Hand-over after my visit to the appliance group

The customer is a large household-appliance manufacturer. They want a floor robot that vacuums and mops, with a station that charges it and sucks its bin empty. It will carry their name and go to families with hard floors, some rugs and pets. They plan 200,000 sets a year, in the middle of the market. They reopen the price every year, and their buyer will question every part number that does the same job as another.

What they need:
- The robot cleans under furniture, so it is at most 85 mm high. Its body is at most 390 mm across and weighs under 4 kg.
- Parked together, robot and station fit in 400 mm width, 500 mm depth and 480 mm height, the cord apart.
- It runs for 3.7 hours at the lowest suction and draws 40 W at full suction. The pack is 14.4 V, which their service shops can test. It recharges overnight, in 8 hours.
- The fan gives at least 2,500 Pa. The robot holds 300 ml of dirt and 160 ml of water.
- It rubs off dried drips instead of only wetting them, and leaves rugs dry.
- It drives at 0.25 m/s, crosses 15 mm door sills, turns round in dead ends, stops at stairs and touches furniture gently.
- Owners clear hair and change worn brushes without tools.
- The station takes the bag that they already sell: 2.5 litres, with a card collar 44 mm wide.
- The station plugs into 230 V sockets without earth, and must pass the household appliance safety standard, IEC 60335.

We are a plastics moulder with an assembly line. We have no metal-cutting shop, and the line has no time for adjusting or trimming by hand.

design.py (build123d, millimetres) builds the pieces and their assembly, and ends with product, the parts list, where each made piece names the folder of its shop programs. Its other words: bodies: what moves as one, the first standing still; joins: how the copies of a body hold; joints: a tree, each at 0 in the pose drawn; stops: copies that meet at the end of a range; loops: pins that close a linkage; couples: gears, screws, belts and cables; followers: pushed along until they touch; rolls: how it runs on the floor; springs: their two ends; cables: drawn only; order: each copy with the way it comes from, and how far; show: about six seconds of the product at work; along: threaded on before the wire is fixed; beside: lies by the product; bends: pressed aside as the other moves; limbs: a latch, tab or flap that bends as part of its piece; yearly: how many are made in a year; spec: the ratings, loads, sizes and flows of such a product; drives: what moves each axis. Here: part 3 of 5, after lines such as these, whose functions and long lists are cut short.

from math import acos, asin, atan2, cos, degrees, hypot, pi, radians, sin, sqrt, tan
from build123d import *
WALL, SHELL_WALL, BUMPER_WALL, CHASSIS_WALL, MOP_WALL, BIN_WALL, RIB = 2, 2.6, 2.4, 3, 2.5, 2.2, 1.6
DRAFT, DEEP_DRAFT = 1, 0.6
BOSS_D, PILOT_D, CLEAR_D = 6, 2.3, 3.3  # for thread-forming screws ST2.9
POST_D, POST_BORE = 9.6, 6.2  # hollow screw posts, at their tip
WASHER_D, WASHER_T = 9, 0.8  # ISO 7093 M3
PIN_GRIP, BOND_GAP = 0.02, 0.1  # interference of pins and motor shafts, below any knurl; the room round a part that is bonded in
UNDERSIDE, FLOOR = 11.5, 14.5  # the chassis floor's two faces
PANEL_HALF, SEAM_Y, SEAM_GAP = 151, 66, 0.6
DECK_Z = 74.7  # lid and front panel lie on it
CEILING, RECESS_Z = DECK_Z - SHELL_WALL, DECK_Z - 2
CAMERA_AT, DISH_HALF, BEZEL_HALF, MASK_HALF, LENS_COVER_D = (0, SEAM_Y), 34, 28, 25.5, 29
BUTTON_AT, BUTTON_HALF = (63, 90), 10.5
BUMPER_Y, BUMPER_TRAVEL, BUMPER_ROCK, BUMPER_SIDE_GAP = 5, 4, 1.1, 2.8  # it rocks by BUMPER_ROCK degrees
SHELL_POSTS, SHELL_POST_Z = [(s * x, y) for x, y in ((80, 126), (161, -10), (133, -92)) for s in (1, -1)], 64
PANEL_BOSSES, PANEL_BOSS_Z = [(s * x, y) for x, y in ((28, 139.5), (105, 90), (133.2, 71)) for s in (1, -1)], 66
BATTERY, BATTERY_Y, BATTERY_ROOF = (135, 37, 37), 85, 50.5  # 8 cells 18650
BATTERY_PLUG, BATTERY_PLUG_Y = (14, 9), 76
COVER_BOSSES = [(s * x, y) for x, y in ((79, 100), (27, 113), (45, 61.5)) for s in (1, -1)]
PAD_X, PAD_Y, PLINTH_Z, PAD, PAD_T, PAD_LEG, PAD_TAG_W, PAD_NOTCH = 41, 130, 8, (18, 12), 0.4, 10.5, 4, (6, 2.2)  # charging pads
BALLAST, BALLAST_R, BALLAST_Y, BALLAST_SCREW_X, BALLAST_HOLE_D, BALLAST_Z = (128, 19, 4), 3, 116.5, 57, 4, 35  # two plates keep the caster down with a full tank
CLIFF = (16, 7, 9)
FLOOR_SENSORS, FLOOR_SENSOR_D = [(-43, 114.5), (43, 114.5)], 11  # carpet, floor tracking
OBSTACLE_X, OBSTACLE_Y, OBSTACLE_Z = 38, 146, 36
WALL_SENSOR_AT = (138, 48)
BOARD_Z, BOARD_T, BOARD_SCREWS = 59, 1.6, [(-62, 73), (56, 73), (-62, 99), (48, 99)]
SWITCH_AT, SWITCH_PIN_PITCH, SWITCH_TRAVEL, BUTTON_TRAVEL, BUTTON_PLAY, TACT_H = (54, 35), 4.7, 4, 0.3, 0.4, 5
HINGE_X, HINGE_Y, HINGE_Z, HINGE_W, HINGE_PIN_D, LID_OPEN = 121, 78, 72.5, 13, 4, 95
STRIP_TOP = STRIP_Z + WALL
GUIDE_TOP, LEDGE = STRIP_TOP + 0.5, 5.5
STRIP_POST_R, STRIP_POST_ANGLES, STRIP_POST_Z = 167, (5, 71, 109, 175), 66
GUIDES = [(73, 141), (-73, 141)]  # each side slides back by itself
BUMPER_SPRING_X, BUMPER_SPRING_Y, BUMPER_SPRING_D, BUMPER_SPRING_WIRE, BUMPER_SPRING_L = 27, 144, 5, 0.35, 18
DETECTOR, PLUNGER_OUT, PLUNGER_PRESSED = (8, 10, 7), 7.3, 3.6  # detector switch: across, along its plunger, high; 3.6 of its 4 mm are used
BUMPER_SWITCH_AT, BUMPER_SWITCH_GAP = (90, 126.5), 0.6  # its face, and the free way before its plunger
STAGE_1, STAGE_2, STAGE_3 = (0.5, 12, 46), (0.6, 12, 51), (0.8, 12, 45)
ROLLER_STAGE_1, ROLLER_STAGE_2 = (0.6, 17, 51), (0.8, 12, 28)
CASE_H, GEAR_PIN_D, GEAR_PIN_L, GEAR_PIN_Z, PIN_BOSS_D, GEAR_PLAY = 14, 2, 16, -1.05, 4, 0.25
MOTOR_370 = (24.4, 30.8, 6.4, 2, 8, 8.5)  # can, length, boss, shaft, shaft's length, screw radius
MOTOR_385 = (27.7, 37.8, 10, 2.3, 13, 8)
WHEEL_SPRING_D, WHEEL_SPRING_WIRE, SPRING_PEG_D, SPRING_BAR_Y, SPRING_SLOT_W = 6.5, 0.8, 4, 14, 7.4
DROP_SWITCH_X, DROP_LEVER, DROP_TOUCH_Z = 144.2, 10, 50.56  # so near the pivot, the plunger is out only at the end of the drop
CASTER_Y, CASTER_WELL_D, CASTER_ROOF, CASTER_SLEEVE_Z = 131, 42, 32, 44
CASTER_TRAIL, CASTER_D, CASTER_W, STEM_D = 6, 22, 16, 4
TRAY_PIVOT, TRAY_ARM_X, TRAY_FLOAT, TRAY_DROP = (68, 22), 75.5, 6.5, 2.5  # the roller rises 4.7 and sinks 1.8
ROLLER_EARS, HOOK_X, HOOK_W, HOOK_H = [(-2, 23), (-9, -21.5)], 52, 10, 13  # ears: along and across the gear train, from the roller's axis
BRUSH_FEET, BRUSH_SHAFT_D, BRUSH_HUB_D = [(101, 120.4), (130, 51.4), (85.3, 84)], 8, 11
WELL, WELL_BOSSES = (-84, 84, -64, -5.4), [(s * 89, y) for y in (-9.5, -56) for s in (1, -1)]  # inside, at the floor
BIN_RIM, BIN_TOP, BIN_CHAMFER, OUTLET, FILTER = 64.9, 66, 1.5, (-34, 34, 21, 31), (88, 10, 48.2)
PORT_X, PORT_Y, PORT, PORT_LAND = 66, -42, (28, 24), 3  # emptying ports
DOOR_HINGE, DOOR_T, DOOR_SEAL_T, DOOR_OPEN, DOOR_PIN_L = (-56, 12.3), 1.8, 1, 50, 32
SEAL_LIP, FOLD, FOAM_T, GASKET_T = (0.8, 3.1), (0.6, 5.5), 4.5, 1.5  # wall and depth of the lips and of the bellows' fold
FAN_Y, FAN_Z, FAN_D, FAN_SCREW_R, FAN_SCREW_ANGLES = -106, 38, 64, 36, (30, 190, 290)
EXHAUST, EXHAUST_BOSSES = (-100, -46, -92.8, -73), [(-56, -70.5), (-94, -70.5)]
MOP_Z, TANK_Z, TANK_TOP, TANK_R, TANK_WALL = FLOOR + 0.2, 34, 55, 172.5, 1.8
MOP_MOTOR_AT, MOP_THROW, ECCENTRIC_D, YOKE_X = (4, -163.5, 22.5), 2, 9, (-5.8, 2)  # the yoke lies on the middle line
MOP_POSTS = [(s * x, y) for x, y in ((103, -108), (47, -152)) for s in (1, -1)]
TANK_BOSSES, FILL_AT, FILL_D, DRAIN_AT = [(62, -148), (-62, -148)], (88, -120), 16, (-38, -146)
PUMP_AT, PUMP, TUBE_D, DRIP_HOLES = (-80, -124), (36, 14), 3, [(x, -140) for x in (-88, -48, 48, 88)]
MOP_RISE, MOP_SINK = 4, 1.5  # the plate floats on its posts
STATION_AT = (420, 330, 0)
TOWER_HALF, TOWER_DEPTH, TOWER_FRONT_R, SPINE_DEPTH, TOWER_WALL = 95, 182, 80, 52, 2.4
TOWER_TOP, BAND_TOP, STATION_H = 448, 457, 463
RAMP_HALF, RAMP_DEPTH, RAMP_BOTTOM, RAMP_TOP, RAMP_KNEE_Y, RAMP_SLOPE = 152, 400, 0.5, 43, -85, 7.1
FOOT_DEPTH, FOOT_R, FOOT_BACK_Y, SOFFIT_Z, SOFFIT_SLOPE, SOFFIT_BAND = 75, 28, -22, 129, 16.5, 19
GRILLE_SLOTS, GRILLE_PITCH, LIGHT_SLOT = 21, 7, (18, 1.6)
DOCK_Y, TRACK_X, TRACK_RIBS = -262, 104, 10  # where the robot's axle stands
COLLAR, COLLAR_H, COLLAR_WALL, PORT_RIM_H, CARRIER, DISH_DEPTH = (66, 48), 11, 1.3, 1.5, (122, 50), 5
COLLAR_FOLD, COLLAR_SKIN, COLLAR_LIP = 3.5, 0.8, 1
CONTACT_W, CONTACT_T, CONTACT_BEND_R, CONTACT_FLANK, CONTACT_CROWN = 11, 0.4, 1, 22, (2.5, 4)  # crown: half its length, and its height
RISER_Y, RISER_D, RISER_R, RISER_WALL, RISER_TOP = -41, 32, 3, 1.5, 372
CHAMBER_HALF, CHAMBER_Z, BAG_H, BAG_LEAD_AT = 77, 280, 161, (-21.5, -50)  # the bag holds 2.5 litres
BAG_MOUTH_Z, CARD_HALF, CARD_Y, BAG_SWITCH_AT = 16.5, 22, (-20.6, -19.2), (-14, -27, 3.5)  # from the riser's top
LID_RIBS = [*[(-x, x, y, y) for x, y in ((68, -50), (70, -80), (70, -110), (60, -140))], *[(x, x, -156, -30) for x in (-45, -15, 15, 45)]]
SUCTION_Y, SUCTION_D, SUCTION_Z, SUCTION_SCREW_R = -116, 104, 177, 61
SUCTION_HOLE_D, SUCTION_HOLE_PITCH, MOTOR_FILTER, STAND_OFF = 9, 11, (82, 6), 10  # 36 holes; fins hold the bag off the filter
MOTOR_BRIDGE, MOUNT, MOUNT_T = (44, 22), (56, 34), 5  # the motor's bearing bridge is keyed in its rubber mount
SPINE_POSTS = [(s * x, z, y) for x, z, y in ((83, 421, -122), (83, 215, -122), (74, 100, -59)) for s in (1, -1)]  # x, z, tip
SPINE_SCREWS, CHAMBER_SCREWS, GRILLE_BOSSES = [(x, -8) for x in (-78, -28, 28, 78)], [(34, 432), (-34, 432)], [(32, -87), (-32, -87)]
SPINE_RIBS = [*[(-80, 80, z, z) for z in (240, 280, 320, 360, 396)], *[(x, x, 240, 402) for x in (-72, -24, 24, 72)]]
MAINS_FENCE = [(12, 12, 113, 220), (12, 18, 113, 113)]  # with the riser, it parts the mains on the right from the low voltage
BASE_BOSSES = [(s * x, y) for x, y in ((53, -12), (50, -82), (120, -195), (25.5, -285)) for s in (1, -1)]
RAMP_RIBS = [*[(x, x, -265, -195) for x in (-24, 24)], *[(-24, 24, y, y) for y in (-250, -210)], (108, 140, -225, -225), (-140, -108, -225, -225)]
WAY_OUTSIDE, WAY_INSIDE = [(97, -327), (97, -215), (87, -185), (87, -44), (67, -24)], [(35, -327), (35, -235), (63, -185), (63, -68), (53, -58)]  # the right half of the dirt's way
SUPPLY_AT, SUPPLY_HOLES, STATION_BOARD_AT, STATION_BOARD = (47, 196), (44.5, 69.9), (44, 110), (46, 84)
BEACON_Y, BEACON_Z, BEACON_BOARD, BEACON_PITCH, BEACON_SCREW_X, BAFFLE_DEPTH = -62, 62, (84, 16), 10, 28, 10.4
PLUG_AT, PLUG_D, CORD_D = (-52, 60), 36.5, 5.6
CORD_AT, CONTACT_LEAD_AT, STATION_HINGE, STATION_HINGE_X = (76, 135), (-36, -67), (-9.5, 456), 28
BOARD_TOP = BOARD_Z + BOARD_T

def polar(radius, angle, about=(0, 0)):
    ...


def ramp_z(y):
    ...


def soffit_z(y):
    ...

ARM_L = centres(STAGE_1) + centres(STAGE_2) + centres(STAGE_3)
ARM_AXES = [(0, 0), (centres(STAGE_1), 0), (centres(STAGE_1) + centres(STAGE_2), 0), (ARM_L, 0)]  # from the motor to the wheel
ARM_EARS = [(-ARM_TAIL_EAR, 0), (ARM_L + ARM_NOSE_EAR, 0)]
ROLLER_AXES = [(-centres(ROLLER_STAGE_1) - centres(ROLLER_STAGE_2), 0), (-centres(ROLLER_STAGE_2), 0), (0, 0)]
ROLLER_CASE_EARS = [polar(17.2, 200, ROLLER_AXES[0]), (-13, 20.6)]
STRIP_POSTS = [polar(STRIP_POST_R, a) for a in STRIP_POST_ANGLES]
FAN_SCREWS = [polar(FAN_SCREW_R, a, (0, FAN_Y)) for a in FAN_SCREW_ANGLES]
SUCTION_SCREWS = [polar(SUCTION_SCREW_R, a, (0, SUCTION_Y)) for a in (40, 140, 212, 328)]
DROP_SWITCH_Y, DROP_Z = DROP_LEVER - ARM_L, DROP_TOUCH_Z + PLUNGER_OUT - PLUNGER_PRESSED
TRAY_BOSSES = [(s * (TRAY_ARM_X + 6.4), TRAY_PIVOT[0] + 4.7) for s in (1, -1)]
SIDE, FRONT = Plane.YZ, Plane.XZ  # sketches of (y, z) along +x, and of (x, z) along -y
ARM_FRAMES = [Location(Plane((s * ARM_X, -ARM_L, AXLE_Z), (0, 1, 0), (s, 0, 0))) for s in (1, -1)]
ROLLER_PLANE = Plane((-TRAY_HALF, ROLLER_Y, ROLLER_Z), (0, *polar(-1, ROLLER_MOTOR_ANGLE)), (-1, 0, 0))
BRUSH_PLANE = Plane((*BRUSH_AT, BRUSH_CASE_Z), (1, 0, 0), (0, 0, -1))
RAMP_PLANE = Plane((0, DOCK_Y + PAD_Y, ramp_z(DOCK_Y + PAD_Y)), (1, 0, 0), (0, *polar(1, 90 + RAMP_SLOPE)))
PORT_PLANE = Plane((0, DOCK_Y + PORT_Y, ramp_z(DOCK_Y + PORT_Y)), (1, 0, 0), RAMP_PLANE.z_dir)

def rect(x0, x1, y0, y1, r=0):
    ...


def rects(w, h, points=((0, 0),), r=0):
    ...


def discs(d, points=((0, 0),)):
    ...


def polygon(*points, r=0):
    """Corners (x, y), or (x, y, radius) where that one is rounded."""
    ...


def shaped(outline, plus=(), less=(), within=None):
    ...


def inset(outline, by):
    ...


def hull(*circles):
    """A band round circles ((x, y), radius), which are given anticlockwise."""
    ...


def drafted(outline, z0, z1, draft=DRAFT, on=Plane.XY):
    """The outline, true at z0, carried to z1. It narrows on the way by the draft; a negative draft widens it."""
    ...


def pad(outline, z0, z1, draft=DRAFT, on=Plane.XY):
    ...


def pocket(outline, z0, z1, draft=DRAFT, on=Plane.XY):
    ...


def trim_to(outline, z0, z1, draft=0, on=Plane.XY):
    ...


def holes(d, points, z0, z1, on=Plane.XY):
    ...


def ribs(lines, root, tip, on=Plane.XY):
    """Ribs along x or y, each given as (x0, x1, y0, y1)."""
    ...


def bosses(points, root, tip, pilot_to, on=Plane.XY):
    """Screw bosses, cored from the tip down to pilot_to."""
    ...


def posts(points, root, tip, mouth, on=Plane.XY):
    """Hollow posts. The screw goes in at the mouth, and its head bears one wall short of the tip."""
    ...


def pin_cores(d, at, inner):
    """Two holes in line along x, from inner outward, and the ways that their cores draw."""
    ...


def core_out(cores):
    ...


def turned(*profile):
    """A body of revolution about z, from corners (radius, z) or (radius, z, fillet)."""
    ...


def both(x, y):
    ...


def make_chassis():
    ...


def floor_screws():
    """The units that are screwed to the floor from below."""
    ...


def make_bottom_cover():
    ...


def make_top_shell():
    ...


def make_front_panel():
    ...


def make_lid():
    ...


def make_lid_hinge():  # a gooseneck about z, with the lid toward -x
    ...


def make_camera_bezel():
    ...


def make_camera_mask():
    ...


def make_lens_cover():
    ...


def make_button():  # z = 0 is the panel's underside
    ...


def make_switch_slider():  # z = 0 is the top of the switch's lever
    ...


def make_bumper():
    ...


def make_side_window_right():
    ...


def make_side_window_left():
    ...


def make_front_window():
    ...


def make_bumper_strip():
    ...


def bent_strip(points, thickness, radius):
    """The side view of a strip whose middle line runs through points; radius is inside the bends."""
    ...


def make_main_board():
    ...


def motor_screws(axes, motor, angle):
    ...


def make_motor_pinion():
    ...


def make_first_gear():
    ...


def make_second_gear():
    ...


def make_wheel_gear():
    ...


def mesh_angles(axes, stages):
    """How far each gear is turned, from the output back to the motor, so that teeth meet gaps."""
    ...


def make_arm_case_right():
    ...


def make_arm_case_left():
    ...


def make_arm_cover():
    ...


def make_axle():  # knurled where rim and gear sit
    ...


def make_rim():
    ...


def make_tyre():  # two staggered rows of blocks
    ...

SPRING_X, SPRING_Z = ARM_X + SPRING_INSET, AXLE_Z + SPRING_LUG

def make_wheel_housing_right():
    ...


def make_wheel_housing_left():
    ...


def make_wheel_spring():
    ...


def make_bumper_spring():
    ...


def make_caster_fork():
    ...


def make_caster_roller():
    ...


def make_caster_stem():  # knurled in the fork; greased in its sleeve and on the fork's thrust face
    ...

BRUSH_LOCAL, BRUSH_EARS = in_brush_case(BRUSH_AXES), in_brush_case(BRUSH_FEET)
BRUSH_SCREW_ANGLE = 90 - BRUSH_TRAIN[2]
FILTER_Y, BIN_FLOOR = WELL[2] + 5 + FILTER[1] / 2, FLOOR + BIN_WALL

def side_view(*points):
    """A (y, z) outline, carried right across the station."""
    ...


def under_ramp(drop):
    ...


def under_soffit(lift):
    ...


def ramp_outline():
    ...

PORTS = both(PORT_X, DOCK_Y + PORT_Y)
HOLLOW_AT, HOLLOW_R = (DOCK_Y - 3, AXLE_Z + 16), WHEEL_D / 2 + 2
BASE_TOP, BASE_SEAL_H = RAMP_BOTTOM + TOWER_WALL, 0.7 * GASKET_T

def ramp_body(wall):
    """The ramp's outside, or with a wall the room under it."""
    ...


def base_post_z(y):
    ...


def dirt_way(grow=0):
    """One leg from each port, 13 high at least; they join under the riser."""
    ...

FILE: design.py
def make_ramp():
    with BuildPart() as ramp:
        add(ramp_body(0))
        add(ramp_body(TOWER_WALL), mode=Mode.SUBTRACT)
        with BuildPart():  # the walls of the dirt's way
            pad(dirt_way(RIB), BASE_TOP + BASE_SEAL_H, RAMP_TOP, -DEEP_DRAFT)
            pocket(dirt_way(), BASE_TOP + BASE_SEAL_H, RAMP_TOP, DEEP_DRAFT)
            add(under_ramp(1), mode=Mode.INTERSECT)
        y, z = polar(HOLLOW_R, -58, HOLLOW_AT)
        pad(rects(36, 2.4, both(TRACK_X + 23, y)), z - 1.2, z + 1.2, 10)  # the tread catches this rib at the end of the run
        for k in range(TRACK_RIBS):
            y = DOCK_Y - 35 - 8 * k
            pad(rects(36, 2.4, both(TRACK_X + 23, y)), ramp_z(y) - 0.6, ramp_z(y) + 0.9, 10)
        pad(inset(rects(*COLLAR, both(PORT_X, 0), 6), COLLAR_WALL), -0.5, PORT_RIM_H, RAMP_SLOPE + 1, PORT_PLANE)  # the soft collars sit over these rims
        pocket(rects(COLLAR[0] - 8, COLLAR[1] - 8, PORTS, 2), 5, RAMP_TOP, -DEEP_DRAFT)
        pocket(rects(CARRIER[0] + 0.4, CARRIER[1] + 0.4, [(0, DOCK_Y + PAD_Y)], 3), 20, RAMP_TOP, -DEEP_DRAFT)
        pocket(polygon((-366, RAMP_BOTTOM), (-334, RAMP_BOTTOM), (-335, RAMP_BOTTOM + 2), (-365, RAMP_BOTTOM + 2)), -200, 200, 0, SIDE)
        # the riser's socket, bosses and holes
        pad(rects(RISER_D + 4, RISER_D + 4, [(0, RISER_Y)], 5), RAMP_TOP, RAMP_TOP + 8)
        pocket(rects(RISER_D + 0.1, RISER_D + 0.1, [(0, RISER_Y)], 3), RAMP_TOP, RAMP_TOP + 8, -DEEP_DRAFT)
        pocket(rects(RISER_D - 3, RISER_D - 3, [(0, RISER_Y)], 1.5), RAMP_TOP - TOWER_WALL, RAMP_TOP, 0)
        for x, y in BASE_BOSSES:
            bosses([(x, y)], ramp_z(y) - 1.6, base_post_z(y), ramp_z(y) - TOWER_WALL)
        holes(CLEAR_D, SPINE_SCREWS, RAMP_TOP - TOWER_WALL, RAMP_TOP)
        holes(6, [CONTACT_LEAD_AT], RAMP_TOP - TOWER_WALL, RAMP_TOP)
    return ramp.part


def make_floor_duct():  # the ramp's bottom plate; it is unscrewed to clear the dirt's way
    with BuildPart() as duct:
        for x0, x1, y0, y1 in RAMP_RIBS:
            pad(rect(x0 - 1.1, x1 + 1.1, y0 - 1.1, y1 + 1.1), BASE_TOP, RAMP_TOP, DEEP_DRAFT)
        add(ramp_body(TOWER_WALL), mode=Mode.INTERSECT)
        pad(shaped(inset(ramp_outline(), TOWER_WALL + 0.4), within=rect(-200, 200, WAY_OUTSIDE[0][1] - 5, 0)), RAMP_BOTTOM, BASE_TOP, 0)
        for at in BASE_BOSSES:
            posts([at], BASE_TOP, base_post_z(at[1]), RAMP_BOTTOM)
        holes(POST_BORE, SPINE_SCREWS, RAMP_BOTTOM, BASE_TOP)  # for the driver
    return duct.part


def make_duct_gasket():
    with BuildPart() as gasket:
        pad(shaped(dirt_way(RIB + 1.4), less=[dirt_way(-1.4)]), 0, GASKET_T, 0)
    return gasket.part


def make_station_foot():
    with BuildPart() as foot:
        pad(rects(24, 12, r=4), 0, RAMP_BOTTOM, 0)
    return foot.part


def make_port_collar():  # a soft frame with one fold: 4 N press it flat as the roller's guard passes, and it stands up again under the robot's port
    outline, shoulder, skin = rects(*COLLAR, r=6), COLLAR_H - 1.5, COLLAR_SKIN * sqrt(2)
    waist, foot = shoulder - COLLAR_FOLD, shoulder - 2 * COLLAR_FOLD
    with BuildPart() as collar:
        pad(outline, 0, foot, 0)
        for z0, z1 in ((foot, waist), (shoulder, waist), (shoulder, COLLAR_H)):
            pad(outline, z0, z1, 45)
        for z0, z1 in ((foot, waist), (shoulder, waist), (shoulder, COLLAR_H - COLLAR_LIP)):
            pocket(inset(outline, skin), z0, z1, 45)
        pocket(inset(outline, COLLAR_WALL), 0, foot, 0)
        pocket(rects(COLLAR[0] - 16, COLLAR[1] - 8, r=2), 0, COLLAR_H, 0)
    return collar.part


CONTACT_ROOT = (-41, -9)  # its screw, in the carrier's (y, z), on the side from which the robot comes


def make_contact_carrier():  # z = 0 is the ramp's surface
    w, d = CARRIER
    with BuildPart() as carrier:
        pad(rects(w, d - 0.8, r=3), 0, -TOWER_WALL, 0)
        for s in (1, -1):  # welded under the ramp
            pad(rect(s * (PAD_X - 16), s * (PAD_X + 16), CONTACT_ROOT[0] - 4, d / 2 + 3.5, 2), -TOWER_WALL, -TOWER_WALL - 1.4, 0)
        pad(discs(d - 5), -TOWER_WALL, -DISH_DEPTH - WALL, 50)
        pad(rect(-19.4, 19.4, 0.4 - d / 2, 0), -TOWER_WALL, -DISH_DEPTH - WALL, 2)
        pocket(discs(d - 6), 0, -DISH_DEPTH, 50)
        pocket(rect(-17.2, 17.2, -d, 0), 0, -DISH_DEPTH, 2)
        pocket(rects(CONTACT_W + 1.5, 27, both(PAD_X, -9.5)), 0, -5, 0)
        bosses(both(PAD_X, CONTACT_ROOT[0]), -TOWER_WALL, CONTACT_ROOT[1], -TOWER_WALL)
    return carrier.part


CONTACT_HOOK_Z, CONTACT_ROOT_Z = -TOWER_WALL - 1.4 - CONTACT_T / 2, CONTACT_ROOT[1] - CONTACT_T / 2  # its tip presses up against the carrier
CONTACT_KNEE_Y = -CONTACT_CROWN[0] - (CONTACT_CROWN[1] - CONTACT_ROOT_Z) / tan(radians(CONTACT_FLANK))
CONTACT_PATH = [(CONTACT_ROOT[0] - 4.5, CONTACT_ROOT_Z), (CONTACT_KNEE_Y, CONTACT_ROOT_Z), (-CONTACT_CROWN[0], CONTACT_CROWN[1]), CONTACT_CROWN, (CONTACT_CROWN[0], CONTACT_HOOK_Z), (CONTACT_CROWN[0] + 6, CONTACT_HOOK_Z)]


def make_charging_contact():
    with BuildPart() as contact:
        pad(bent_strip(CONTACT_PATH, CONTACT_T, CONTACT_BEND_R), -CONTACT_W / 2, CONTACT_W / 2, 0, SIDE)
        holes(CLEAR_D, [(0, CONTACT_ROOT[0])], CONTACT_ROOT[1] - 1, CONTACT_ROOT[1] + 1)
    return contact.part


def tower_outline(by=0, back=0, back_r=0):
    """The tower from above, drawn in by that much. Its sides lean in toward the front."""
    half = lambda y: TOWER_HALF - by + (y + SPINE_DEPTH) * tan(radians(DEEP_DRAFT))
    front = by - TOWER_DEPTH
    return polygon((half(back), back, back_r), (half(front), front, TOWER_FRONT_R - by), (-half(front), front, TOWER_FRONT_R - by), (-half(back), back, back_r))


def band_outline(by=0):
    return tower_outline(TOWER_WALL + 0.4 + by, -14 - by, 38 - by)


def post_bosses(which, outer):
    """Bosses that meet the spine's posts, and run forward into the wall."""
    with BuildPart() as lugs:
        for x, z, y in which:
            pad(discs(BOSS_D - 0.4, [(x, z)]), -y, 40 - y, -DEEP_DRAFT, FRONT)
        trim_to(outer, 0, STATION_H)
    add(lugs.part)


def make_tower_shell():
    with BuildPart() as shell:
        pad(shaped(tower_outline(), less=[tower_outline(TOWER_WALL, 10)]), RAMP_TOP, TOWER_TOP, 0)
        add(side_view((-SPINE_DEPTH, 0), (-SPINE_DEPTH, TOWER_TOP), (-200, TOWER_TOP - 1.6), (-200, 0)), mode=Mode.INTERSECT)
        add(under_soffit(SOFFIT_BAND), mode=Mode.SUBTRACT)
        pocket(rect(-LIGHT_SLOT[0] / 2, LIGHT_SLOT[0] / 2, TOWER_TOP - 1.4 - LIGHT_SLOT[1], TOWER_TOP), TOWER_DEPTH - 5, TOWER_DEPTH + 1, 0, FRONT)  # the band shows through this slot
        post_bosses(SPINE_POSTS[:4], tower_outline(1))
        for x, z, y in SPINE_POSTS[:4]:
            holes(PILOT_D, [(x, z)], -y, 10 - y, FRONT)
    return shell.part


def spine_body(wall):
    half = TOWER_HALF - wall
    with BuildPart() as body:
        pad(rect(-half - 2, half + 2, RAMP_TOP + wall - 5 * (not wall), TOWER_TOP - wall), SPINE_DEPTH, wall, DEEP_DRAFT, FRONT)
        trim_to(polygon((half, -SPINE_DEPTH), (half - 0.6, -wall, 10 - wall), (0.6 - half, -wall, 10 - wall), (-half, -SPINE_DEPTH)), RAMP_TOP, STATION_H)
    return body.part


def supply_screws():
    return [(SUPPLY_AT[0] + a * SUPPLY_HOLES[0] / 2, SUPPLY_AT[1] + b * SUPPLY_HOLES[1] / 2) for a in (1, -1) for b in (1, -1)]


STATION_BOARD_HOLES = [(s * (STATION_BOARD[0] / 2 - 5), s * (STATION_BOARD[1] / 2 - 5)) for s in (1, -1)]
STATION_BOARD_SCREWS = [(STATION_BOARD_AT[0] + x, STATION_BOARD_AT[1] + z) for x, z in STATION_BOARD_HOLES]
STANDOFF = 10
CHAMBER_BACK = -19


def spine_core():
    """All that lies under the spine's foot, with the pins for its screws."""
    with BuildPart() as core:
        pad(rect(-TOWER_HALF - 5, TOWER_HALF + 5, -SPINE_DEPTH, 0), RAMP_TOP, 0, 0)
        pad(discs(PILOT_D, SPINE_SCREWS), RAMP_TOP, RAMP_TOP + 10, 0)
    return core.part


def make_tower_spine():
    notch = [(-70, RAMP_TOP + 1.8), (FOOT_BACK_Y, RAMP_TOP + 2.4, 17), (FOOT_BACK_Y, soffit_z(FOOT_BACK_Y) + SOFFIT_BAND, 14), (-70, soffit_z(-70) + SOFFIT_BAND)]
    with BuildPart() as spine:
        add(spine_body(0))
        add(spine_body(TOWER_WALL), mode=Mode.SUBTRACT)
        add(side_view(*notch), mode=Mode.SUBTRACT)
        pocket(band_outline(-0.3), TOWER_TOP - 4, TOWER_TOP + 1, 0)
        pocket(polygon((92.6, -53), (92.2, -17), (-92.2, -17), (-92.6, -53)), RAMP_TOP, RAMP_TOP + 4, 0)
        # ribs, posts, bosses and the cord's hole
        ribs(SPINE_RIBS, TOWER_WALL, -CHAMBER_BACK - 3, FRONT)
        ribs(MAINS_FENCE, TOWER_WALL, -RISER_Y - RISER_D / 2 - 1.5, FRONT)
        for x, z, y in SPINE_POSTS:
            posts([(x, z)], TOWER_WALL, -y, 0, FRONT)
        bosses(supply_screws() + STATION_BOARD_SCREWS, TOWER_WALL, STANDOFF, TOWER_WALL - 0.6, FRONT)
        bosses(CHAMBER_SCREWS, TOWER_WALL, -CHAMBER_BACK + 0.2, TOWER_WALL, FRONT)
        for x, y in SPINE_SCREWS:
            pad(rect(x - 2.7, x + 2.7, RAMP_TOP + 1, RAMP_TOP + 9), 3 - y, TOWER_WALL, -DEEP_DRAFT, FRONT)
        add(spine_core(), mode=Mode.SUBTRACT)
        pocket(shaped(discs(11.1, [CORD_AT]), within=rects(12, 10, [CORD_AT])), 0, TOWER_WALL, 0, FRONT)
    return spine.part


def foot_outline(by=0):
    half, front = TOWER_HALF - 3.1 - by, by - FOOT_DEPTH
    back = FOOT_BACK_Y + 4 + 2 * by
    return polygon((half, back), (half - 0.8, front, FOOT_R - by), (0.8 - half, front, FOOT_R - by), (-half, back))


def make_beacon_cover():
    with BuildPart() as cover:
        pad(shaped(foot_outline(), less=[foot_outline(WALL)]), RAMP_TOP, soffit_z(-FOOT_DEPTH), 0)
        add(side_view((0, RAMP_TOP - 0.18), (0, soffit_z(0)), (-100, soffit_z(-100)), (-100, RAMP_TOP + 0.87)), mode=Mode.INTERSECT)
        post_bosses(SPINE_POSTS[4:], foot_outline(1))
        for x, z, y in SPINE_POSTS[4:]:
            holes(PILOT_D, [(x, z)], -y, 9 - y, FRONT)
        bosses(both(BEACON_SCREW_X, BEACON_Z), FOOT_DEPTH - WALL, RIB - BEACON_Y, FOOT_DEPTH - WALL - 0.5, FRONT)
    return cover.part


def make_beacon_baffle():  # z = 0 is the board's face. The middle beam passes a slit, and each outer beam ends at the docking line
    half, high, face = 2 * BEACON_PITCH + 3, BEACON_BOARD[1] / 2 - 1, BAFFLE_DEPTH - 1.2
    with BuildPart() as baffle:
        pad(rects(2 * BEACON_SCREW_X + 8, 2 * high + 2, r=2), 0, RIB, 0)
        pad(rects(2 * half, 2 * high, r=1), RIB, BAFFLE_DEPTH)
        pocket(rects(BEACON_PITCH - 1.4, 2 * high - 2.8), 0, face)
        pocket(rects(1.6, 8), face, BAFFLE_DEPTH, 0)
        for s in (1, -1):
            pocket(rect(s * (BEACON_PITCH / 2 + 0.7), s * (half - 1.4), 1.4 - high, high - 1.4), 0, face)
            pocket(rect(s * (BEACON_PITCH - 0.4), s * (half - 2), -4, 4), face, BAFFLE_DEPTH, 0)
        holes(CLEAR_D, both(BEACON_SCREW_X, 0), 0, RIB)
    return baffle.part


def make_beacon_board():
    with BuildPart() as board:
        pad(rects(*BEACON_BOARD), 0, BOARD_T, 0)
        holes(3.2, both(BEACON_SCREW_X, 0), 0, BOARD_T)
    return board.part


def grille_slots():
    """Slots along y, each as long as the round front leaves room for."""
    for k in range(GRILLE_SLOTS):
        x = (k - (GRILLE_SLOTS - 1) / 2) * GRILLE_PITCH
        reach = sqrt((TOWER_FRONT_R - 11) ** 2 - max(abs(x) - (TOWER_HALF - TOWER_FRONT_R), 0) ** 2)
        yield rect(x - 1.7, x + 1.7, TOWER_FRONT_R - TOWER_DEPTH - reach, GRILLE_BOSSES[0][1] - 5)


def make_grille():
    top, by = soffit_z(-TOWER_DEPTH) + SOFFIT_BAND + 5, TOWER_WALL + 0.2
    with BuildPart() as room:
        pad(tower_outline(by + WALL, 0), top, SOFFIT_Z - 5, DEEP_DRAFT)
        add(under_soffit(WALL + 0.1), mode=Mode.SUBTRACT)
    with BuildPart() as grille:
        pad(tower_outline(by, FOOT_BACK_Y + 3), top, SOFFIT_Z - 5, DEEP_DRAFT)
        add(under_soffit(SOFFIT_BAND + 4), mode=Mode.INTERSECT)
        add(room.part, mode=Mode.SUBTRACT)
        pad(discs(BOSS_D - 0.4, GRILLE_BOSSES), SUCTION_Z, SOFFIT_Z, -DEEP_DRAFT)
        add(under_soffit(0), mode=Mode.SUBTRACT)
        holes(PILOT_D, GRILLE_BOSSES, SUCTION_Z, soffit_z(GRILLE_BOSSES[0][1]) + 3)
        pocket(Sketch() + list(grille_slots()), soffit_z(-FOOT_DEPTH), soffit_z(-TOWER_DEPTH) + 3, -DEEP_DRAFT)
        pocket(rect(-78, 78, -62, 0, 6), SOFFIT_Z - 5, top, -DEEP_DRAFT)
    return grille.part


def chamber_outline(by=0):
    half = CHAMBER_HALF - by
    return polygon((half, CHAMBER_BACK - by, 30 - by), (half, by - 173, 62 - by), (-half, by - 173, 62 - by), (-half, CHAMBER_BACK - by, 30 - by))

def hinge_lug(z_root, y_root):
    y, z = STATION_HINGE
    return polygon((y_root, z_root), (y + 1.5, z - 3.2), (y + 3.4, z - 0.5), (y + 1.5, z + 3), (y_root, z + 1))


def chamber_cores():
    return pin_cores(2 - PIN_GRIP, STATION_HINGE, STATION_HINGE_X + 1) + [(Compound(drafted(discs(CLEAR_D, CHAMBER_SCREWS), 3 - CHAMBER_BACK, -50, 0, FRONT)), "+Y")]


def suction_holes():
    """Three rings of a hexagonal grid."""
    steps = [(i + j / 2, j * sqrt(3) / 2) for i in range(-3, 4) for j in range(-3, 4) if 0 < max(abs(i), abs(j), abs(i + j)) <= 3]
    return [(u * SUCTION_HOLE_PITCH, SUCTION_Y + v * SUCTION_HOLE_PITCH) for u, v in steps]


def make_bag_chamber():  # its rim is the pale blue band
    floor = CHAMBER_Z + WALL
    with BuildPart() as chamber:
        pad(band_outline(), TOWER_TOP - 3, BAND_TOP)
        pocket(band_outline(WALL), TOWER_TOP - 3, BAND_TOP - WALL)
        # the chamber itself
        pad(chamber_outline(), BAND_TOP, CHAMBER_Z, DEEP_DRAFT)
        pocket(chamber_outline(WALL), BAND_TOP, floor, DEEP_DRAFT)
        pocket(rects(RISER_D + 0.3, RISER_D + 0.3, [(0, RISER_Y)], 3), CHAMBER_Z, floor, 0)
        holes(SUCTION_HOLE_D, suction_holes(), CHAMBER_Z, floor)
        pad(discs(5, [(0, SUCTION_Y)]), floor, floor + STAND_OFF)  # a post, fins and ribs keep a way round the bag
        holes(2, [(0, SUCTION_Y)], floor + 4, floor + STAND_OFF)
        with Locations((0, SUCTION_Y)), PolarLocations(0, 12):
            pad(rect(MOTOR_FILTER[0] / 2 + 0.3, MOTOR_FILTER[0] / 2 + 11, -RIB / 2, RIB / 2), floor, floor + STAND_OFF)
        with BuildPart():
            for s in (1, -1):
                pad(rects(10, 2.6, [(s * (CHAMBER_HALF - 2), y) for y in (-65, -85, -105)]), floor, floor + 70, DEEP_DRAFT)
            trim_to(chamber_outline(1), BAND_TOP, CHAMBER_Z, DEEP_DRAFT)
        holes(CLEAR_D, SUCTION_SCREWS, CHAMBER_Z, floor)
        holes(2.4, [BAG_LEAD_AT], CHAMBER_Z, floor)  # sealed round the bag switch's wires
        for s in (1, -1):
            pad(hinge_lug(TOWER_TOP + 2, -15), s * (STATION_HINGE_X + 2), s * (STATION_HINGE_X + 9), 0, SIDE)
        core_out(chamber_cores())
    return chamber.part


LID_Z = STATION_H - 3


def station_lid_cores():
    return pin_cores(2.15, STATION_HINGE, STATION_HINGE_X - 4)


def make_station_lid():
    y, z = STATION_HINGE
    rest = TOWER_TOP - (SPINE_DEPTH + y + 6) * tan(radians(DEEP_DRAFT))  # where its tail lands on the spine
    tail = (z - rest + (STATION_H - z) * cos(radians(LID_OPEN))) / sin(radians(LID_OPEN))
    with BuildPart() as lid:
        pad(tower_outline(0, y + tail, 44), LID_Z, STATION_H, DEEP_DRAFT)
        ribs(LID_RIBS, LID_Z, LID_Z - 6)  # against the suction
        pad(rects(5, 6.6, both(STATION_HINGE_X - 0.8, y)), LID_Z, z - 2.8)
        core_out(station_lid_cores())
    return lid.part


def make_lid_seal():  # the suction draws the lid down onto it
    with BuildPart() as seal:
        pad(shaped(band_outline(0.6), less=[band_outline(5.6)]), 0, LID_Z - BAND_TOP, 0)
    return seal.part


def make_riser():
    with BuildPart() as riser:
        pad(shaped(rects(RISER_D, RISER_D, r=RISER_R), less=[inset(rects(RISER_D, RISER_D, r=RISER_R), RISER_WALL)]), 0, RISER_TOP - RAMP_TOP, 0)
    return riser.part


def bag_mouth(grow=0):
    return rects(24 + 2 * grow, 24 + 2 * grow, [(0, BAG_MOUTH_Z)], 10 + grow)


def inlet_core():
    return drafted(bag_mouth(), RISER_D / 2 - 2, 60, 0, FRONT)[0]


def make_bag_inlet():  # it caps the riser and turns the air forward; the bag's card slides down its rails onto the switch
    face, (x, y, z) = -RISER_D / 2 - 2, BAG_SWITCH_AT
    slot = rect(-CARD_HALF - 0.3, CARD_HALF + 0.3, CARD_Y[0], face)
    with BuildPart() as inlet:
        pad(rects(RISER_D + 4, RISER_D + 4, r=5), -8, 34, DEEP_DRAFT)
        pad(shaped(rect(-CARD_HALF - 2.5, CARD_HALF + 2.5, CARD_Y[0] - 2.2, face + 2.2), less=[slot, rect(2.5 - CARD_HALF, CARD_HALF - 2.5, -30, face)]), -8, 34, DEEP_DRAFT)
        pad(rect(x - 5.8, x + 5.8, y - 5.3, face + 1), -8, -2)
        pocket(rects(DETECTOR[0] + BOND_GAP, DETECTOR[2] + BOND_GAP, [(x, y)]), z - DETECTOR[1], -2, -DRAFT)
        holes(4, [(x, y)], -8, -2)
        pocket(rects(RISER_D + 0.25, RISER_D + 0.25, r=3), -8, 0, DEEP_DRAFT)
        pocket(rects(RISER_D - 1.5, RISER_D - 1.5, r=2), 0, 32, DEEP_DRAFT)
        add(inlet_core(), mode=Mode.SUBTRACT)
    return inlet.part


def make_bag_gasket():
    with BuildPart() as gasket:
        pad(shaped(bag_mouth(4.5), less=[bag_mouth()]), 0, 2.2, 0)
    return gasket.part


def make_motor_housing():
    at, floor = [(0, SUCTION_Y)], SUCTION_Z + WALL
    with BuildPart() as housing:
        pad(discs(SUCTION_D + 7, at), CHAMBER_Z, SUCTION_Z, DEEP_DRAFT)
        pad(shaped(discs(SUCTION_D + 7, at), plus=[hull((at[0], 5), (p, 5)) for p in SUCTION_SCREWS]), CHAMBER_Z, CHAMBER_Z - WALL, 0)
        bosses(SUCTION_SCREWS, CHAMBER_Z - WALL, CHAMBER_Z - 9, CHAMBER_Z)
        pocket(discs(SUCTION_D + 3, at), CHAMBER_Z, floor, DEEP_DRAFT)
        with BuildPart():  # a fence keys the mount; ribs run from it to the wall, and rise beside the motor
            ribs([(-60, 60, SUCTION_Y + y, SUCTION_Y + y) for y in (-11, 11)] + [(x, x, SUCTION_Y - 60, SUCTION_Y + 60) for x in (-9.5, 9.5)], floor, floor + 24)
            pocket(discs(70, at), floor + MOUNT_T - 1, floor + 24, -DRAFT)
            pad(rects(MOUNT[0] + 3.6, MOUNT[1] + 3.6, at, 4), floor, floor + MOUNT_T - 0.8)
            pocket(rects(MOUNT[0] + 0.2, MOUNT[1] + 0.2, at, 2), floor, floor + MOUNT_T, -DRAFT)
            trim_to(discs(SUCTION_D + 5, at), CHAMBER_Z, SUCTION_Z, DEEP_DRAFT)
        holes(14, [(0, SUCTION_Y + y) for y in (37, -37)] + [p for x, y in ((19.5, -36), (35, -24), (41, 0), (19.5, 38)) for p in both(x, SUCTION_Y + y)], SUCTION_Z, floor)
        holes(CLEAR_D, GRILLE_BOSSES, SUCTION_Z, floor)
    return housing.part


def ring(outer, inner, thickness):
    with BuildPart() as part:
        pad(shaped(discs(outer), less=[discs(inner)] if inner else []), 0, thickness, 0)
    return part.part


def make_motor_mount():
    with BuildPart() as mount:
        pad(shaped(rects(*MOUNT, r=2), less=[rects(MOTOR_BRIDGE[0] + 0.2, MOTOR_BRIDGE[1] + 0.2, r=2)]), 0, MOUNT_T, 0)
    return mount.part


def make_motor_gasket():
    return ring(96, 76, 7)


def make_motor_filter():
    return ring(MOTOR_FILTER[0], 6, MOTOR_FILTER[1])


def make_battery_foam():
    with BuildPart() as foam:
        pad(rects(90, 12, r=2), 0, 1.5, 0)
    return foam.part


def make_station_board():
    with BuildPart() as board:
        pad(rects(*STATION_BOARD), 0, BOARD_T, 0)
        holes(3.2, STATION_BOARD_HOLES, 0, BOARD_T)
    return board.part


# ================================================================ Bought parts, but for the camera's lens


def tapping_screw(length):  # ST2.9, pan head
    return turned((0, 2.4), (1.8, 2.4), (2.75, 1.39), (2.75, 0), (1.45, 0), (1.45, 2.32 - length), (0.3, -length), (0, -length))


def make_screw():
    return tapping_screw(9.5)


def make_short_screw():
    return tapping_screw(6.5)


def make_long_screw():
    return tapping_screw(16)


def make_motor_screw():  # ISO 7045 M2.5 x 4
    return turned((0, 2.1), (1.6, 2.1), (2.5, 1.2), (2.5, 0), (1.25, 0), (1.25, -4), (0, -4))


def dowel(d, length):
    return turned((0, 0), (0.4 * d, 0), (d / 2, 0.1 * d), (d / 2, length - 0.1 * d), (0.4 * d, length), (0, length))


def make_gear_pin():
    return dowel(GEAR_PIN_D, GEAR_PIN_L)


def make_hinge_pin():
    return dowel(2, 8)


def make_station_hinge_pin():
    return dowel(2, 12)


def make_door_pin():
    return dowel(2, DOOR_PIN_L)


def make_tray_pin():
    return dowel(3, 10)


def make_caster_pin():
    return dowel(3, 24)


def make_washer():
    return ring(WASHER_D, 3.2, WASHER_T)


def make_axle_bush():
    return ring(10, 6.02, 6)


def make_axle_end_bush():
    return ring(8, 4.02, 4)


def motor_can(sizes, screw_angle=90, encoder=False):
    d, length, boss, shaft, _, screws = sizes
    with BuildPart() as can:
        pad(discs(d), 0, 5 - length, 0)
        fillet(can.edges().group_by(Axis.Z)[-1], 0.8)
        pad(discs(d - 0.8), 5 - length, -length, 0)
        pad(discs(boss), 0, 1.8, 0)
        pad(rects(0.5, 2.4, both(d * 0.36, 0)), -length, -length - (2 if encoder else 3), 0)  # terminals
        if encoder:
            pad(discs(d - 2), -length - 1, -length - 2.2, 0)  # the board with the Hall sensors
            pad(rects(4, 2, [(0, 9)]), -length - 2.2, -length - 6, 0)
        holes(shaft + 0.04, [(0, 0)], 2, -length - 3 if encoder else 3 - length)
        holes(2.5, [polar(s * screws, screw_angle) for s in (1, -1)], 0, -3)
    return can.part


def motor_shaft(sizes, encoder=False):
    _, length, _, d, out, _ = sizes
    with BuildPart() as shaft:
        pad(discs(d), out, -length - 6 if encoder else 3.1 - length, 0)
        if encoder:
            pad(discs(14), -length - 3.2, -length - 6, 0)  # magnet disc
    return shaft.part


def make_wheel_motor():
    return motor_can(MOTOR_370, encoder=True)


def make_wheel_motor_shaft():
    return motor_shaft(MOTOR_370, encoder=True)


def make_brush_motor():
    return motor_can(MOTOR_370)


def make_brush_motor_shaft():
    return motor_shaft(MOTOR_370)


def make_roller_motor():
    return motor_can(MOTOR_385)


def make_roller_motor_shaft():
    return motor_shaft(MOTOR_385)


def make_mop_motor():  # N20
    with BuildPart() as motor:
        pad(rects(12, 10), 0, -9, 0)
        pad(shaped(discs(12), within=rects(12, 10)), -9, -24, 0)
        pad(discs(4), 0, 0.8, 0)
        holes(3.04, [(0, 0)], 1, -6)
    return motor.part


def make_mop_motor_shaft():
    with BuildPart() as shaft:
        pad(discs(3), -5.9, 10, 0)
        pocket(rect(-2, 2, -2, -1), 1.5, 10, 0)
    return shaft.part


def make_fan():
    with BuildPart() as fan:
        pad(shaped(discs(FAN_D), plus=[rect(EXHAUST[1] + 0.1, 0, 14, 31)]), 1.5, 22, 0)
        pad(discs(32), 22, 29, 0)
        for angle in FAN_SCREW_ANGLES:
            pad(hull((polar(FAN_D / 2 - 1, angle), 4), (polar(FAN_SCREW_R, angle), 3.4)), 0, 3, 0)
        pocket(shaped(discs(FAN_D - 3), plus=[rect(EXHAUST[1], 0, 15.5, 29.5)]), 3, 20.5, 0)
        holes(28, [(0, 0)], 1.5, 3)
        holes(3.05, [(0, 0)], 20, 28)
        holes(CLEAR_D, [polar(FAN_SCREW_R, a) for a in FAN_SCREW_ANGLES], 0, 3)
    return fan.part


def make_fan_impeller():
    with BuildPart() as impeller:
        pad(discs(52), 18.9, 20.3, 0)
        pad(discs(3), 12, 27.9, 0)
        with PolarLocations(0, 9):
            pad(polygon((12, -4), (25, 4), (24.5, 5), (11.5, -3)), 18.9, 5, 0)
    return impeller.part


def make_battery():
    with BuildPart() as pack:
        pad(rects(BATTERY[1], BATTERY[2], r=9), -BATTERY[0] / 2, BATTERY[0] / 2, 0, SIDE)
    return pack.part


def block(w, d, h, r=0):
    with BuildPart() as part:
        pad(rects(w, d, r=r), 0, h, 0)
    return part.part


def make_cliff_sensor():
    return block(*CLIFF)


def make_carpet_sensor():
    return ring(FLOOR_SENSOR_D, 0, 9)


def make_floor_sensor():
    return ring(FLOOR_SENSOR_D, 0, 12)


def make_obstacle_sensor():
    with BuildPart() as sensor:
        pad(rect(-30, 30, -2, 12, 2), 0, 15, 0)
        pad(rects(2 * OBSTACLE_X + 8, 8, r=3), 0, 2, 0)
        pad(discs(8, [(x, 7.5) for x in (-22, 0, 22)]), -12, -13.5, 0, FRONT)
        holes(CLEAR_D, both(OBSTACLE_X, 0), 0, 2)
    return sensor.part


def make_wall_sensor():
    with BuildPart() as sensor:
        pad(rect(5, 14, -6, 6, 1), 0, -25, 0)
        pad(rect(-4, 6, -4, 4, 1), 0, -2, 0)
        holes(CLEAR_D, [(0, 0)], 0, -2)
    return sensor.part


def make_camera():
    with BuildPart() as camera:
        pad(rects(36, 18, r=1), 0, -1.2, 0)
        add(turned((0, 0), (8, 0), (8, 9.8), (6, 9.8), (5.5, 9.2), (4, 10.1), (2, 10.6), (0, 10.7)))
        holes(CLEAR_D, both(14, 0), 0, -1.2)
    return camera.part


def make_speaker():
    return turned((0, 0.6), (12, 0.6), (12, 0), (14, 0), (14, 1.4), (11, 3.2), (6.75, 3.2), (6.75, 5), (0, 5))


def make_detector_switch():  # its plunger comes out along +y
    with BuildPart() as case:
        pad(rect(-DETECTOR[0] / 2, DETECTOR[0] / 2, -DETECTOR[1], 0), -DETECTOR[2] / 2, DETECTOR[2] / 2, 0)
        holes(2.5, [(0, 0)], 0, DETECTOR[1] - 1, FRONT)
    return case.part


def make_detector_plunger():  # fully out
    with BuildPart() as plunger:
        pad(discs(2.4), -PLUNGER_OUT, DETECTOR[1] - 1 - BUMPER_TRAVEL, 0, FRONT)
    return plunger.part


def make_start_switch():
    with BuildPart() as case:
        pad(rects(6, 6), 0, 3.5, 0)
        holes(3.6, [(0, 0)], 1, 3.5)
    return case.part


def make_start_switch_plunger():
    with BuildPart() as plunger:
        pad(discs(3.5), 1 + BUTTON_TRAVEL, TACT_H, 0)
    return plunger.part


def make_main_switch():
    with BuildPart() as case:
        pad(rects(12.7, 6.9), 0, 8, 0)
        pad(discs(1.2, [(SWITCH_PIN_PITCH * k, 0) for k in (-1, 0, 1)]), 0, -3.2, 0)
        pocket(rects(4 + SWITCH_TRAVEL, 3.1), 8, 4, 0)
    return case.part


def make_main_switch_lever():
    with BuildPart() as lever:
        pad(rects(4, 3), 4.05, 12, 0)
    return lever.part


def make_filter():
    w, d, h = FILTER
    with BuildPart() as pleats:
        pad(rects(w, d), 0, h, 0)
        with GridLocations(8, 0, 10, 1):
            pocket(polygon((-3, d / 2), (3, d / 2), (0, 2 - d / 2)), 2, h - 2, 0)
    return pleats.part


def make_pump():
    with BuildPart() as pump:
        pad(rects(*PUMP), 0, 14, 0)
        pad(discs(2, [(-3.5, 10), (3.5, 10)]), PUMP[0] / 2, PUMP[0] / 2 + 4, 0, SIDE)
    return pump.part


def make_battery_plug():  # z = 0 is the pack's top
    with BuildPart() as plug:
        pad(rects(*BATTERY_PLUG), 0, 5.5, 0)
        pad(rects(BATTERY_PLUG[0] + 4, BATTERY_PLUG[1] + 2), 0.2, 1, 0)
    return plug.part


def make_mop_plug():
    with BuildPart() as plug:
        pad(rects(16, 6), 0, 15, 0)
        pad(rect(-6, 6, -6.5, -3), 8, 14, 0)
    return plug.part


def make_mop_socket():
    return block(14, 2, 10)


def make_suction_motor():
    with BuildPart() as motor:
        add(turned((0, 0), (30, 0), (33, 6), (33, 50), (SUCTION_D / 2, 52), (SUCTION_D / 2, 91, 3), (20, 91), (20, 80), (0, 80)))
        pad(rects(*MOTOR_BRIDGE, r=2), 0, -4, 0)
    return motor.part


def make_dust_bag():  # from the riser's top; blown up, it fills the chamber
    floor, front, (x, y, z) = CHAMBER_Z + WALL + STAND_OFF - RISER_TOP, -33, BAG_SWITCH_AT
    outline = lambda by: shaped(Pos(Y=-RISER_Y) * chamber_outline(3.8 + by), less=[rect(-CARD_HALF - 3 - by, CARD_HALF + 3 + by, front - by, 40)], within=rect(7.2 + by - CHAMBER_HALF, CHAMBER_HALF - 7.2 - by, -200, 16 - by))
    foot = z + PLUNGER_OUT - PLUNGER_PRESSED
    with BuildPart() as bag:
        pad(outline(0), floor, floor + BAG_H, 0)
        pad(rect(-CARD_HALF, CARD_HALF, *CARD_Y), -1.5, 42, 0)
        pad(bag_mouth(1), -CARD_Y[0], -front, 0, FRONT)
        pad(rect(x - 3, x + 3, y - 2, CARD_Y[0]), foot, foot + 1.4, 0)
        pocket(outline(1), floor + 1, floor + BAG_H - 1, 0)
        pocket(bag_mouth(), -CARD_Y[1], 1 - front, 0, FRONT)
    return bag.part


def make_power_supply():
    with BuildPart() as supply:
        pad(rects(50.8, 76.2), 0, BOARD_T, 0)
        pad(rects(24, 22), BOARD_T, 24, 0)
        pad(discs(13, [(-8, -22), (8, 21)]), BOARD_T, 25, 0)
        pad(rects(12, 7, [(6, -33), (-6, 33)]), BOARD_T, 11, 0)
        holes(3.2, [(x - SUPPLY_AT[0], z - SUPPLY_AT[1]) for x, z in supply_screws()], 0, BOARD_T)
    return supply.part


def make_mains_plug():  # CEE 7/17
    axis = (0, PLUG_D / 2)
    with BuildPart() as plug:
        pad(discs(PLUG_D, [axis]), -36, -40, 0, FRONT)
        pad(rects(32, 18, [axis], 7), -36, -16, 8, FRONT)
        pad(discs(11, [axis]), -16, 0, 4, FRONT)
        pad(discs(4.8, both(9.5, axis[1])), -40, -59, 0, FRONT)
    return plug.part


def make_cord_grip():
    with BuildPart() as grip:
        pad(shaped(discs(14.1), within=rects(15, 12.4)), 0, 6, 0)
        pad(shaped(discs(11), within=rects(12, 9.9)), 0, -9, 0)
        pad(shaped(discs(12.4), within=rects(13, 5)), -TOWER_WALL - 0.1, -6, 10)  # it snaps behind the wall
        holes(CORD_D, [(0, 0)], 6, -9)
    return grip.part


# ================================================================ Places

STATION, OVER = Pos(*STATION_AT), Rot(X=180)
ROLLER_FRAME, BRUSH_FRAME = Location(ROLLER_PLANE), Location(BRUSH_PLANE)
MOP_FRAME = Location(Plane(MOP_MOTOR_AT, (0, -1, 0), (-1, 0, 0)))
CARRIER_FRAME = STATION * Location(RAMP_PLANE)
ARM_GEARS = mesh_angles(ARM_AXES, (STAGE_1, STAGE_2, STAGE_3))
ROLLER_GEARS = mesh_angles(ROLLER_AXES, (ROLLER_STAGE_1, ROLLER_STAGE_2))
BRUSH_GEARS = mesh_angles(BRUSH_LOCAL, (STAGE_1, STAGE_2, STAGE_3))
TRAINS = [[frame * gear for gear in gears] for frame, gears in ((ARM_FRAMES[0], ARM_GEARS), (ARM_FRAMES[1], ARM_GEARS), (BRUSH_FRAME, BRUSH_GEARS))]  # right wheel, left wheel, side brush
ROLLER_TRAIN = [ROLLER_FRAME * gear for gear in ROLLER_GEARS]
DROP_SWITCHES = [Location(Plane((x, DROP_SWITCH_Y, DROP_Z), (0, -1, 0), (1, 0, 0))) for x, _ in both(DROP_SWITCH_X, 0)]
BUMPER_SWITCHES = [Pos(*at, FLOOR + DETECTOR[2] / 2) for at in both(*BUMPER_SWITCH_AT)]
WHEEL_SPRINGS = [(x, y, SPRING_Z) for x, y in both(SPRING_X, SPRING_PEG_D / 2 - ARM_L)]
BUMPER_SPRINGS = [(x, y, STRIP_TOP + 3) for x, y in both(BUMPER_SPRING_X, BUMPER_SPRING_Y)]
RISER_END = STATION * Pos(0, RISER_Y, RISER_TOP)
BAG_SWITCH = RISER_END * Pos(*BAG_SWITCH_AT) * Rot(X=90)
MAIN_SWITCH = Pos(*SWITCH_AT, BOARD_TOP)
DOORS = [Pos(x, *DOOR_HINGE) for x, _ in both(PORT_X, 0)]
FLAP_FRAME = Pos(0, WELL[3] - 0.4 - BIN_WALL, BIN_FLOOR) * Rot(X=90 - DEEP_DRAFT)
SWITCH_LEVER = MAIN_SWITCH * Pos(X=SWITCH_TRAVEL / 2)


def spots(points, z, frame=Pos(), turn=Rot()):
    return [frame * Pos(x, y, z) * turn for x, y in points]


def from_below(points, z, frame=Pos()):
    return spots(points, z, frame, OVER)


def across(x, y, z):
    """A place whose z runs along the robot's x."""
    return Location(SIDE.offset(x)) * Pos(y, z)


SPINE = STATION * Location(FRONT)
BEACON = SPINE * Pos(0, BEACON_Z, -BEACON_Y)
WASHERS = {
    "strip": spots(GUIDES, GUIDE_TOP),
    "tray": spots(TRAY_BOSSES, TRAY_PIVOT[1] + 1.7),
    "mop": spots(MOP_POSTS, MOP_Z + WALL + MOP_SINK),
}
SCREWS = {
    "right arm": spots(ARM_EARS, CASE_H + WALL, ARM_FRAMES[0]),
    "left arm": spots(ARM_EARS, CASE_H + WALL, ARM_FRAMES[1]),
    "roller cover": spots(ROLLER_CASE_EARS, CASE_H + WALL, ROLLER_FRAME),
    "roller case": spots(ROLLER_EARS, WALL, ROLLER_FRAME),
    "tray": [place * Pos(Z=WASHER_T) for place in WASHERS["tray"]],
    "mop": [place * Pos(Z=WASHER_T) for place in WASHERS["mop"]],
    "floor": from_below(floor_screws(), UNDERSIDE),
    "fan": spots(FAN_SCREWS, FAN_Z + 3),
    "obstacle sensor": spots(both(OBSTACLE_X, OBSTACLE_Y), OBSTACLE_Z + 2),
    "board": spots(BOARD_SCREWS, BOARD_TOP),
    "camera": from_below(both(14, SEAM_Y), RECESS_Z - 10.2),
    "wall sensors": from_below(both(*WALL_SENSOR_AT), SHELL_POST_Z - 2),
    "panel": from_below(PANEL_BOSSES, PANEL_BOSS_Z - WALL),
    "shell": from_below(SHELL_POSTS, SHELL_POST_Z - WALL),
    "bumper": from_below(STRIP_POSTS, STRIP_POST_Z - WALL),
    "cover": from_below(COVER_BOSSES, UNDERSIDE - WALL),
    "tank": from_below(TANK_BOSSES, MOP_Z),
    "station boards": spots(supply_screws() + STATION_BOARD_SCREWS, STANDOFF + BOARD_T, SPINE),
    "spine": from_below(SPINE_SCREWS, RAMP_TOP - TOWER_WALL, STATION),
    "floor duct": [STATION * Pos(x, y, base_post_z(y) - WALL) * OVER for x, y in BASE_BOSSES],
    "beacon cover": [SPINE * Pos(x, z, -y - WALL) * OVER for x, z, y in SPINE_POSTS[4:]],
    "beacon": from_below(both(BEACON_SCREW_X, 0), -BOARD_T, BEACON),
    "grille": spots(GRILLE_BOSSES, SUCTION_Z + WALL, STATION),
    "motor housing": spots(SUCTION_SCREWS, CHAMBER_Z + WALL, STATION),
    "chamber": spots(CHAMBER_SCREWS, WALL + 0.3 - CHAMBER_BACK, SPINE),
    "tower shell": [SPINE * Pos(x, z, -y - WALL) * OVER for x, z, y in SPINE_POSTS[:4]],
}
SHORT_SCREWS = {
    "strip": [place * Pos(Z=WASHER_T) for place in WASHERS["strip"]],
    "contacts": from_below(both(PAD_X, CONTACT_ROOT[0]), CONTACT_ROOT[1] - CONTACT_T, CARRIER_FRAME),
}
LONG_SCREWS = {
    "brush drive": from_below(BRUSH_FEET, UNDERSIDE),
    "ballast": spots(both(BALLAST_SCREW_X, BALLAST_Y), BALLAST_Z + 2 * BALLAST[2]),
}
MOTOR_SCREWS = {  # set with thread lock
    "right arm": spots(motor_screws(ARM_AXES, MOTOR_370, 90), WALL, ARM_FRAMES[0]),
    "left arm": spots(motor_screws(ARM_AXES, MOTOR_370, 90), WALL, ARM_FRAMES[1]),
    "brush": spots(motor_screws(BRUSH_LOCAL, MOTOR_370, BRUSH_SCREW_ANGLE), WALL, BRUSH_FRAME),
    "roller": spots(motor_screws(ROLLER_AXES, MOTOR_385, 90), WALL, ROLLER_FRAME),
}
FEET = [(s * x, y) for x, y in ((70, -20), (125, -300)) for s in (1, -1)]


def copies(piece, places):
    """Copies at a list of places, or at all those of a table of lists."""
    return [place * piece for place in (sum(places.values(), []) if isinstance(places, dict) else places)]


if __name__ == "__main__":
    assembly = Compound(children=[
        Pos() * make_chassis(),  # Chassis-1
        Pos() * make_bottom_cover(),  # Bottom cover-1
        Pos() * make_top_shell(),  # Top shell-1
        Pos() * make_front_panel(),  # Front panel-1
        Pos() * make_lid(),  # Lid-1
        *copies(make_lid_hinge(), [across(x, y, HINGE_Z) for x, y in both(HINGE_X, HINGE_Y)]),  # Lid hinge
        Pos(*CAMERA_AT, RECESS_Z) * make_camera_bezel(),  # Camera bezel-1
        Pos(*CAMERA_AT, RECESS_Z) * make_camera_mask(),  # Camera mask-1
        Pos(*CAMERA_AT, DECK_Z) * make_lens_cover(),  # Lens cover-1
        Pos(*CAMERA_AT, RECESS_Z - 9) * make_camera(),  # Camera-1
        Pos(*BUTTON_AT, DECK_Z) * make_button(),  # Button-1
        Pos(Z=BOARD_Z) * make_main_board(),  # Main board-1
        Pos(*BUTTON_AT, BOARD_TOP) * make_start_switch(),  # Start switch-1
        Pos(*BUTTON_AT, BOARD_TOP) * make_start_switch_plunger(),  # Start switch plunger-1
        MAIN_SWITCH * make_main_switch(),  # Main switch-1
        SWITCH_LEVER * make_main_switch_lever(),  # Main switch lever-1
        SWITCH_LEVER * Pos(Z=12) * make_switch_slider(),  # Switch slider-1
        Pos() * make_bumper(),  # Bumper-1
        Pos() * make_side_window_right(),  # Side window right-1
        Pos() * make_side_window_left(),  # Side window left-1
        Pos() * make_front_window(),  # Front window-1
        Pos() * make_bumper_strip(),  # Bumper strip-1
        *copies(make_bumper_spring(), [Pos(*at) * Rot(X=-90) for at in BUMPER_SPRINGS]),  # Bumper spring
        *copies(make_detector_switch(), BUMPER_SWITCHES + DROP_SWITCHES + [BAG_SWITCH]),  # Detector switch
        *copies(make_detector_plunger(), BUMPER_SWITCHES + [place * Pos(Y=-PLUNGER_PRESSED) for place in DROP_SWITCHES + [BAG_SWITCH]]),  # Detector plunger
        ARM_FRAMES[0] * make_arm_case_right(),  # Arm case right-1
        ARM_FRAMES[1] * make_arm_case_left(),  # Arm case left-1
        *copies(make_arm_cover(), ARM_FRAMES),  # Arm cover
        *copies(make_wheel_motor(), [ARM_FRAMES[0], ARM_FRAMES[1] * Rot(Z=180)]),  # Wheel motor
        *copies(make_wheel_motor_shaft(), ARM_FRAMES),  # Wheel motor shaft
        *copies(make_motor_pinion(), [train[0] for train in TRAINS]),  # Motor pinion
        *copies(make_first_gear(), [train[1] for train in TRAINS]),  # First gear
        *copies(make_second_gear(), [train[2] for train in TRAINS] + [ROLLER_TRAIN[1]]),  # Second gear
        *copies(make_gear_pin(), [place * Pos(Z=GEAR_PIN_Z) for place in [train[k] for train in TRAINS for k in (1, 2)] + ROLLER_TRAIN[1:2]]),  # Gear pin
        *copies(make_wheel_gear(), [train[3] for train in TRAINS[:2]]),  # Wheel gear
        *copies(make_axle(), [train[3] for train in TRAINS[:2]]),  # Axle
        *copies(make_axle_bush(), [train[3] * Pos(Z=-6) for train in TRAINS[:2]]),  # Axle bush
        *copies(make_axle_end_bush(), [train[3] * Pos(Z=CASE_H - 4.8) for train in TRAINS[:2]]),  # Axle end bush
        *copies(make_rim(), [train[3] for train in TRAINS[:2]]),  # Rim
        *copies(make_tyre(), [train[3] for train in TRAINS[:2]]),  # Tyre
        Pos() * make_wheel_housing_right(),  # Wheel housing right-1
        Pos() * make_wheel_housing_left(),  # Wheel housing left-1
        *copies(make_wheel_spring(), [Pos(*at) * Rot(X=-90) for at in WHEEL_SPRINGS]),  # Wheel spring
        Pos(Y=CASTER_Y) * make_caster_fork(),  # Caster fork-1
        Pos(Y=CASTER_Y) * make_caster_stem(),  # Caster stem-1
        across(0, CASTER_Y - CASTER_TRAIL, CASTER_D / 2) * make_caster_roller(),  # Caster roller-1
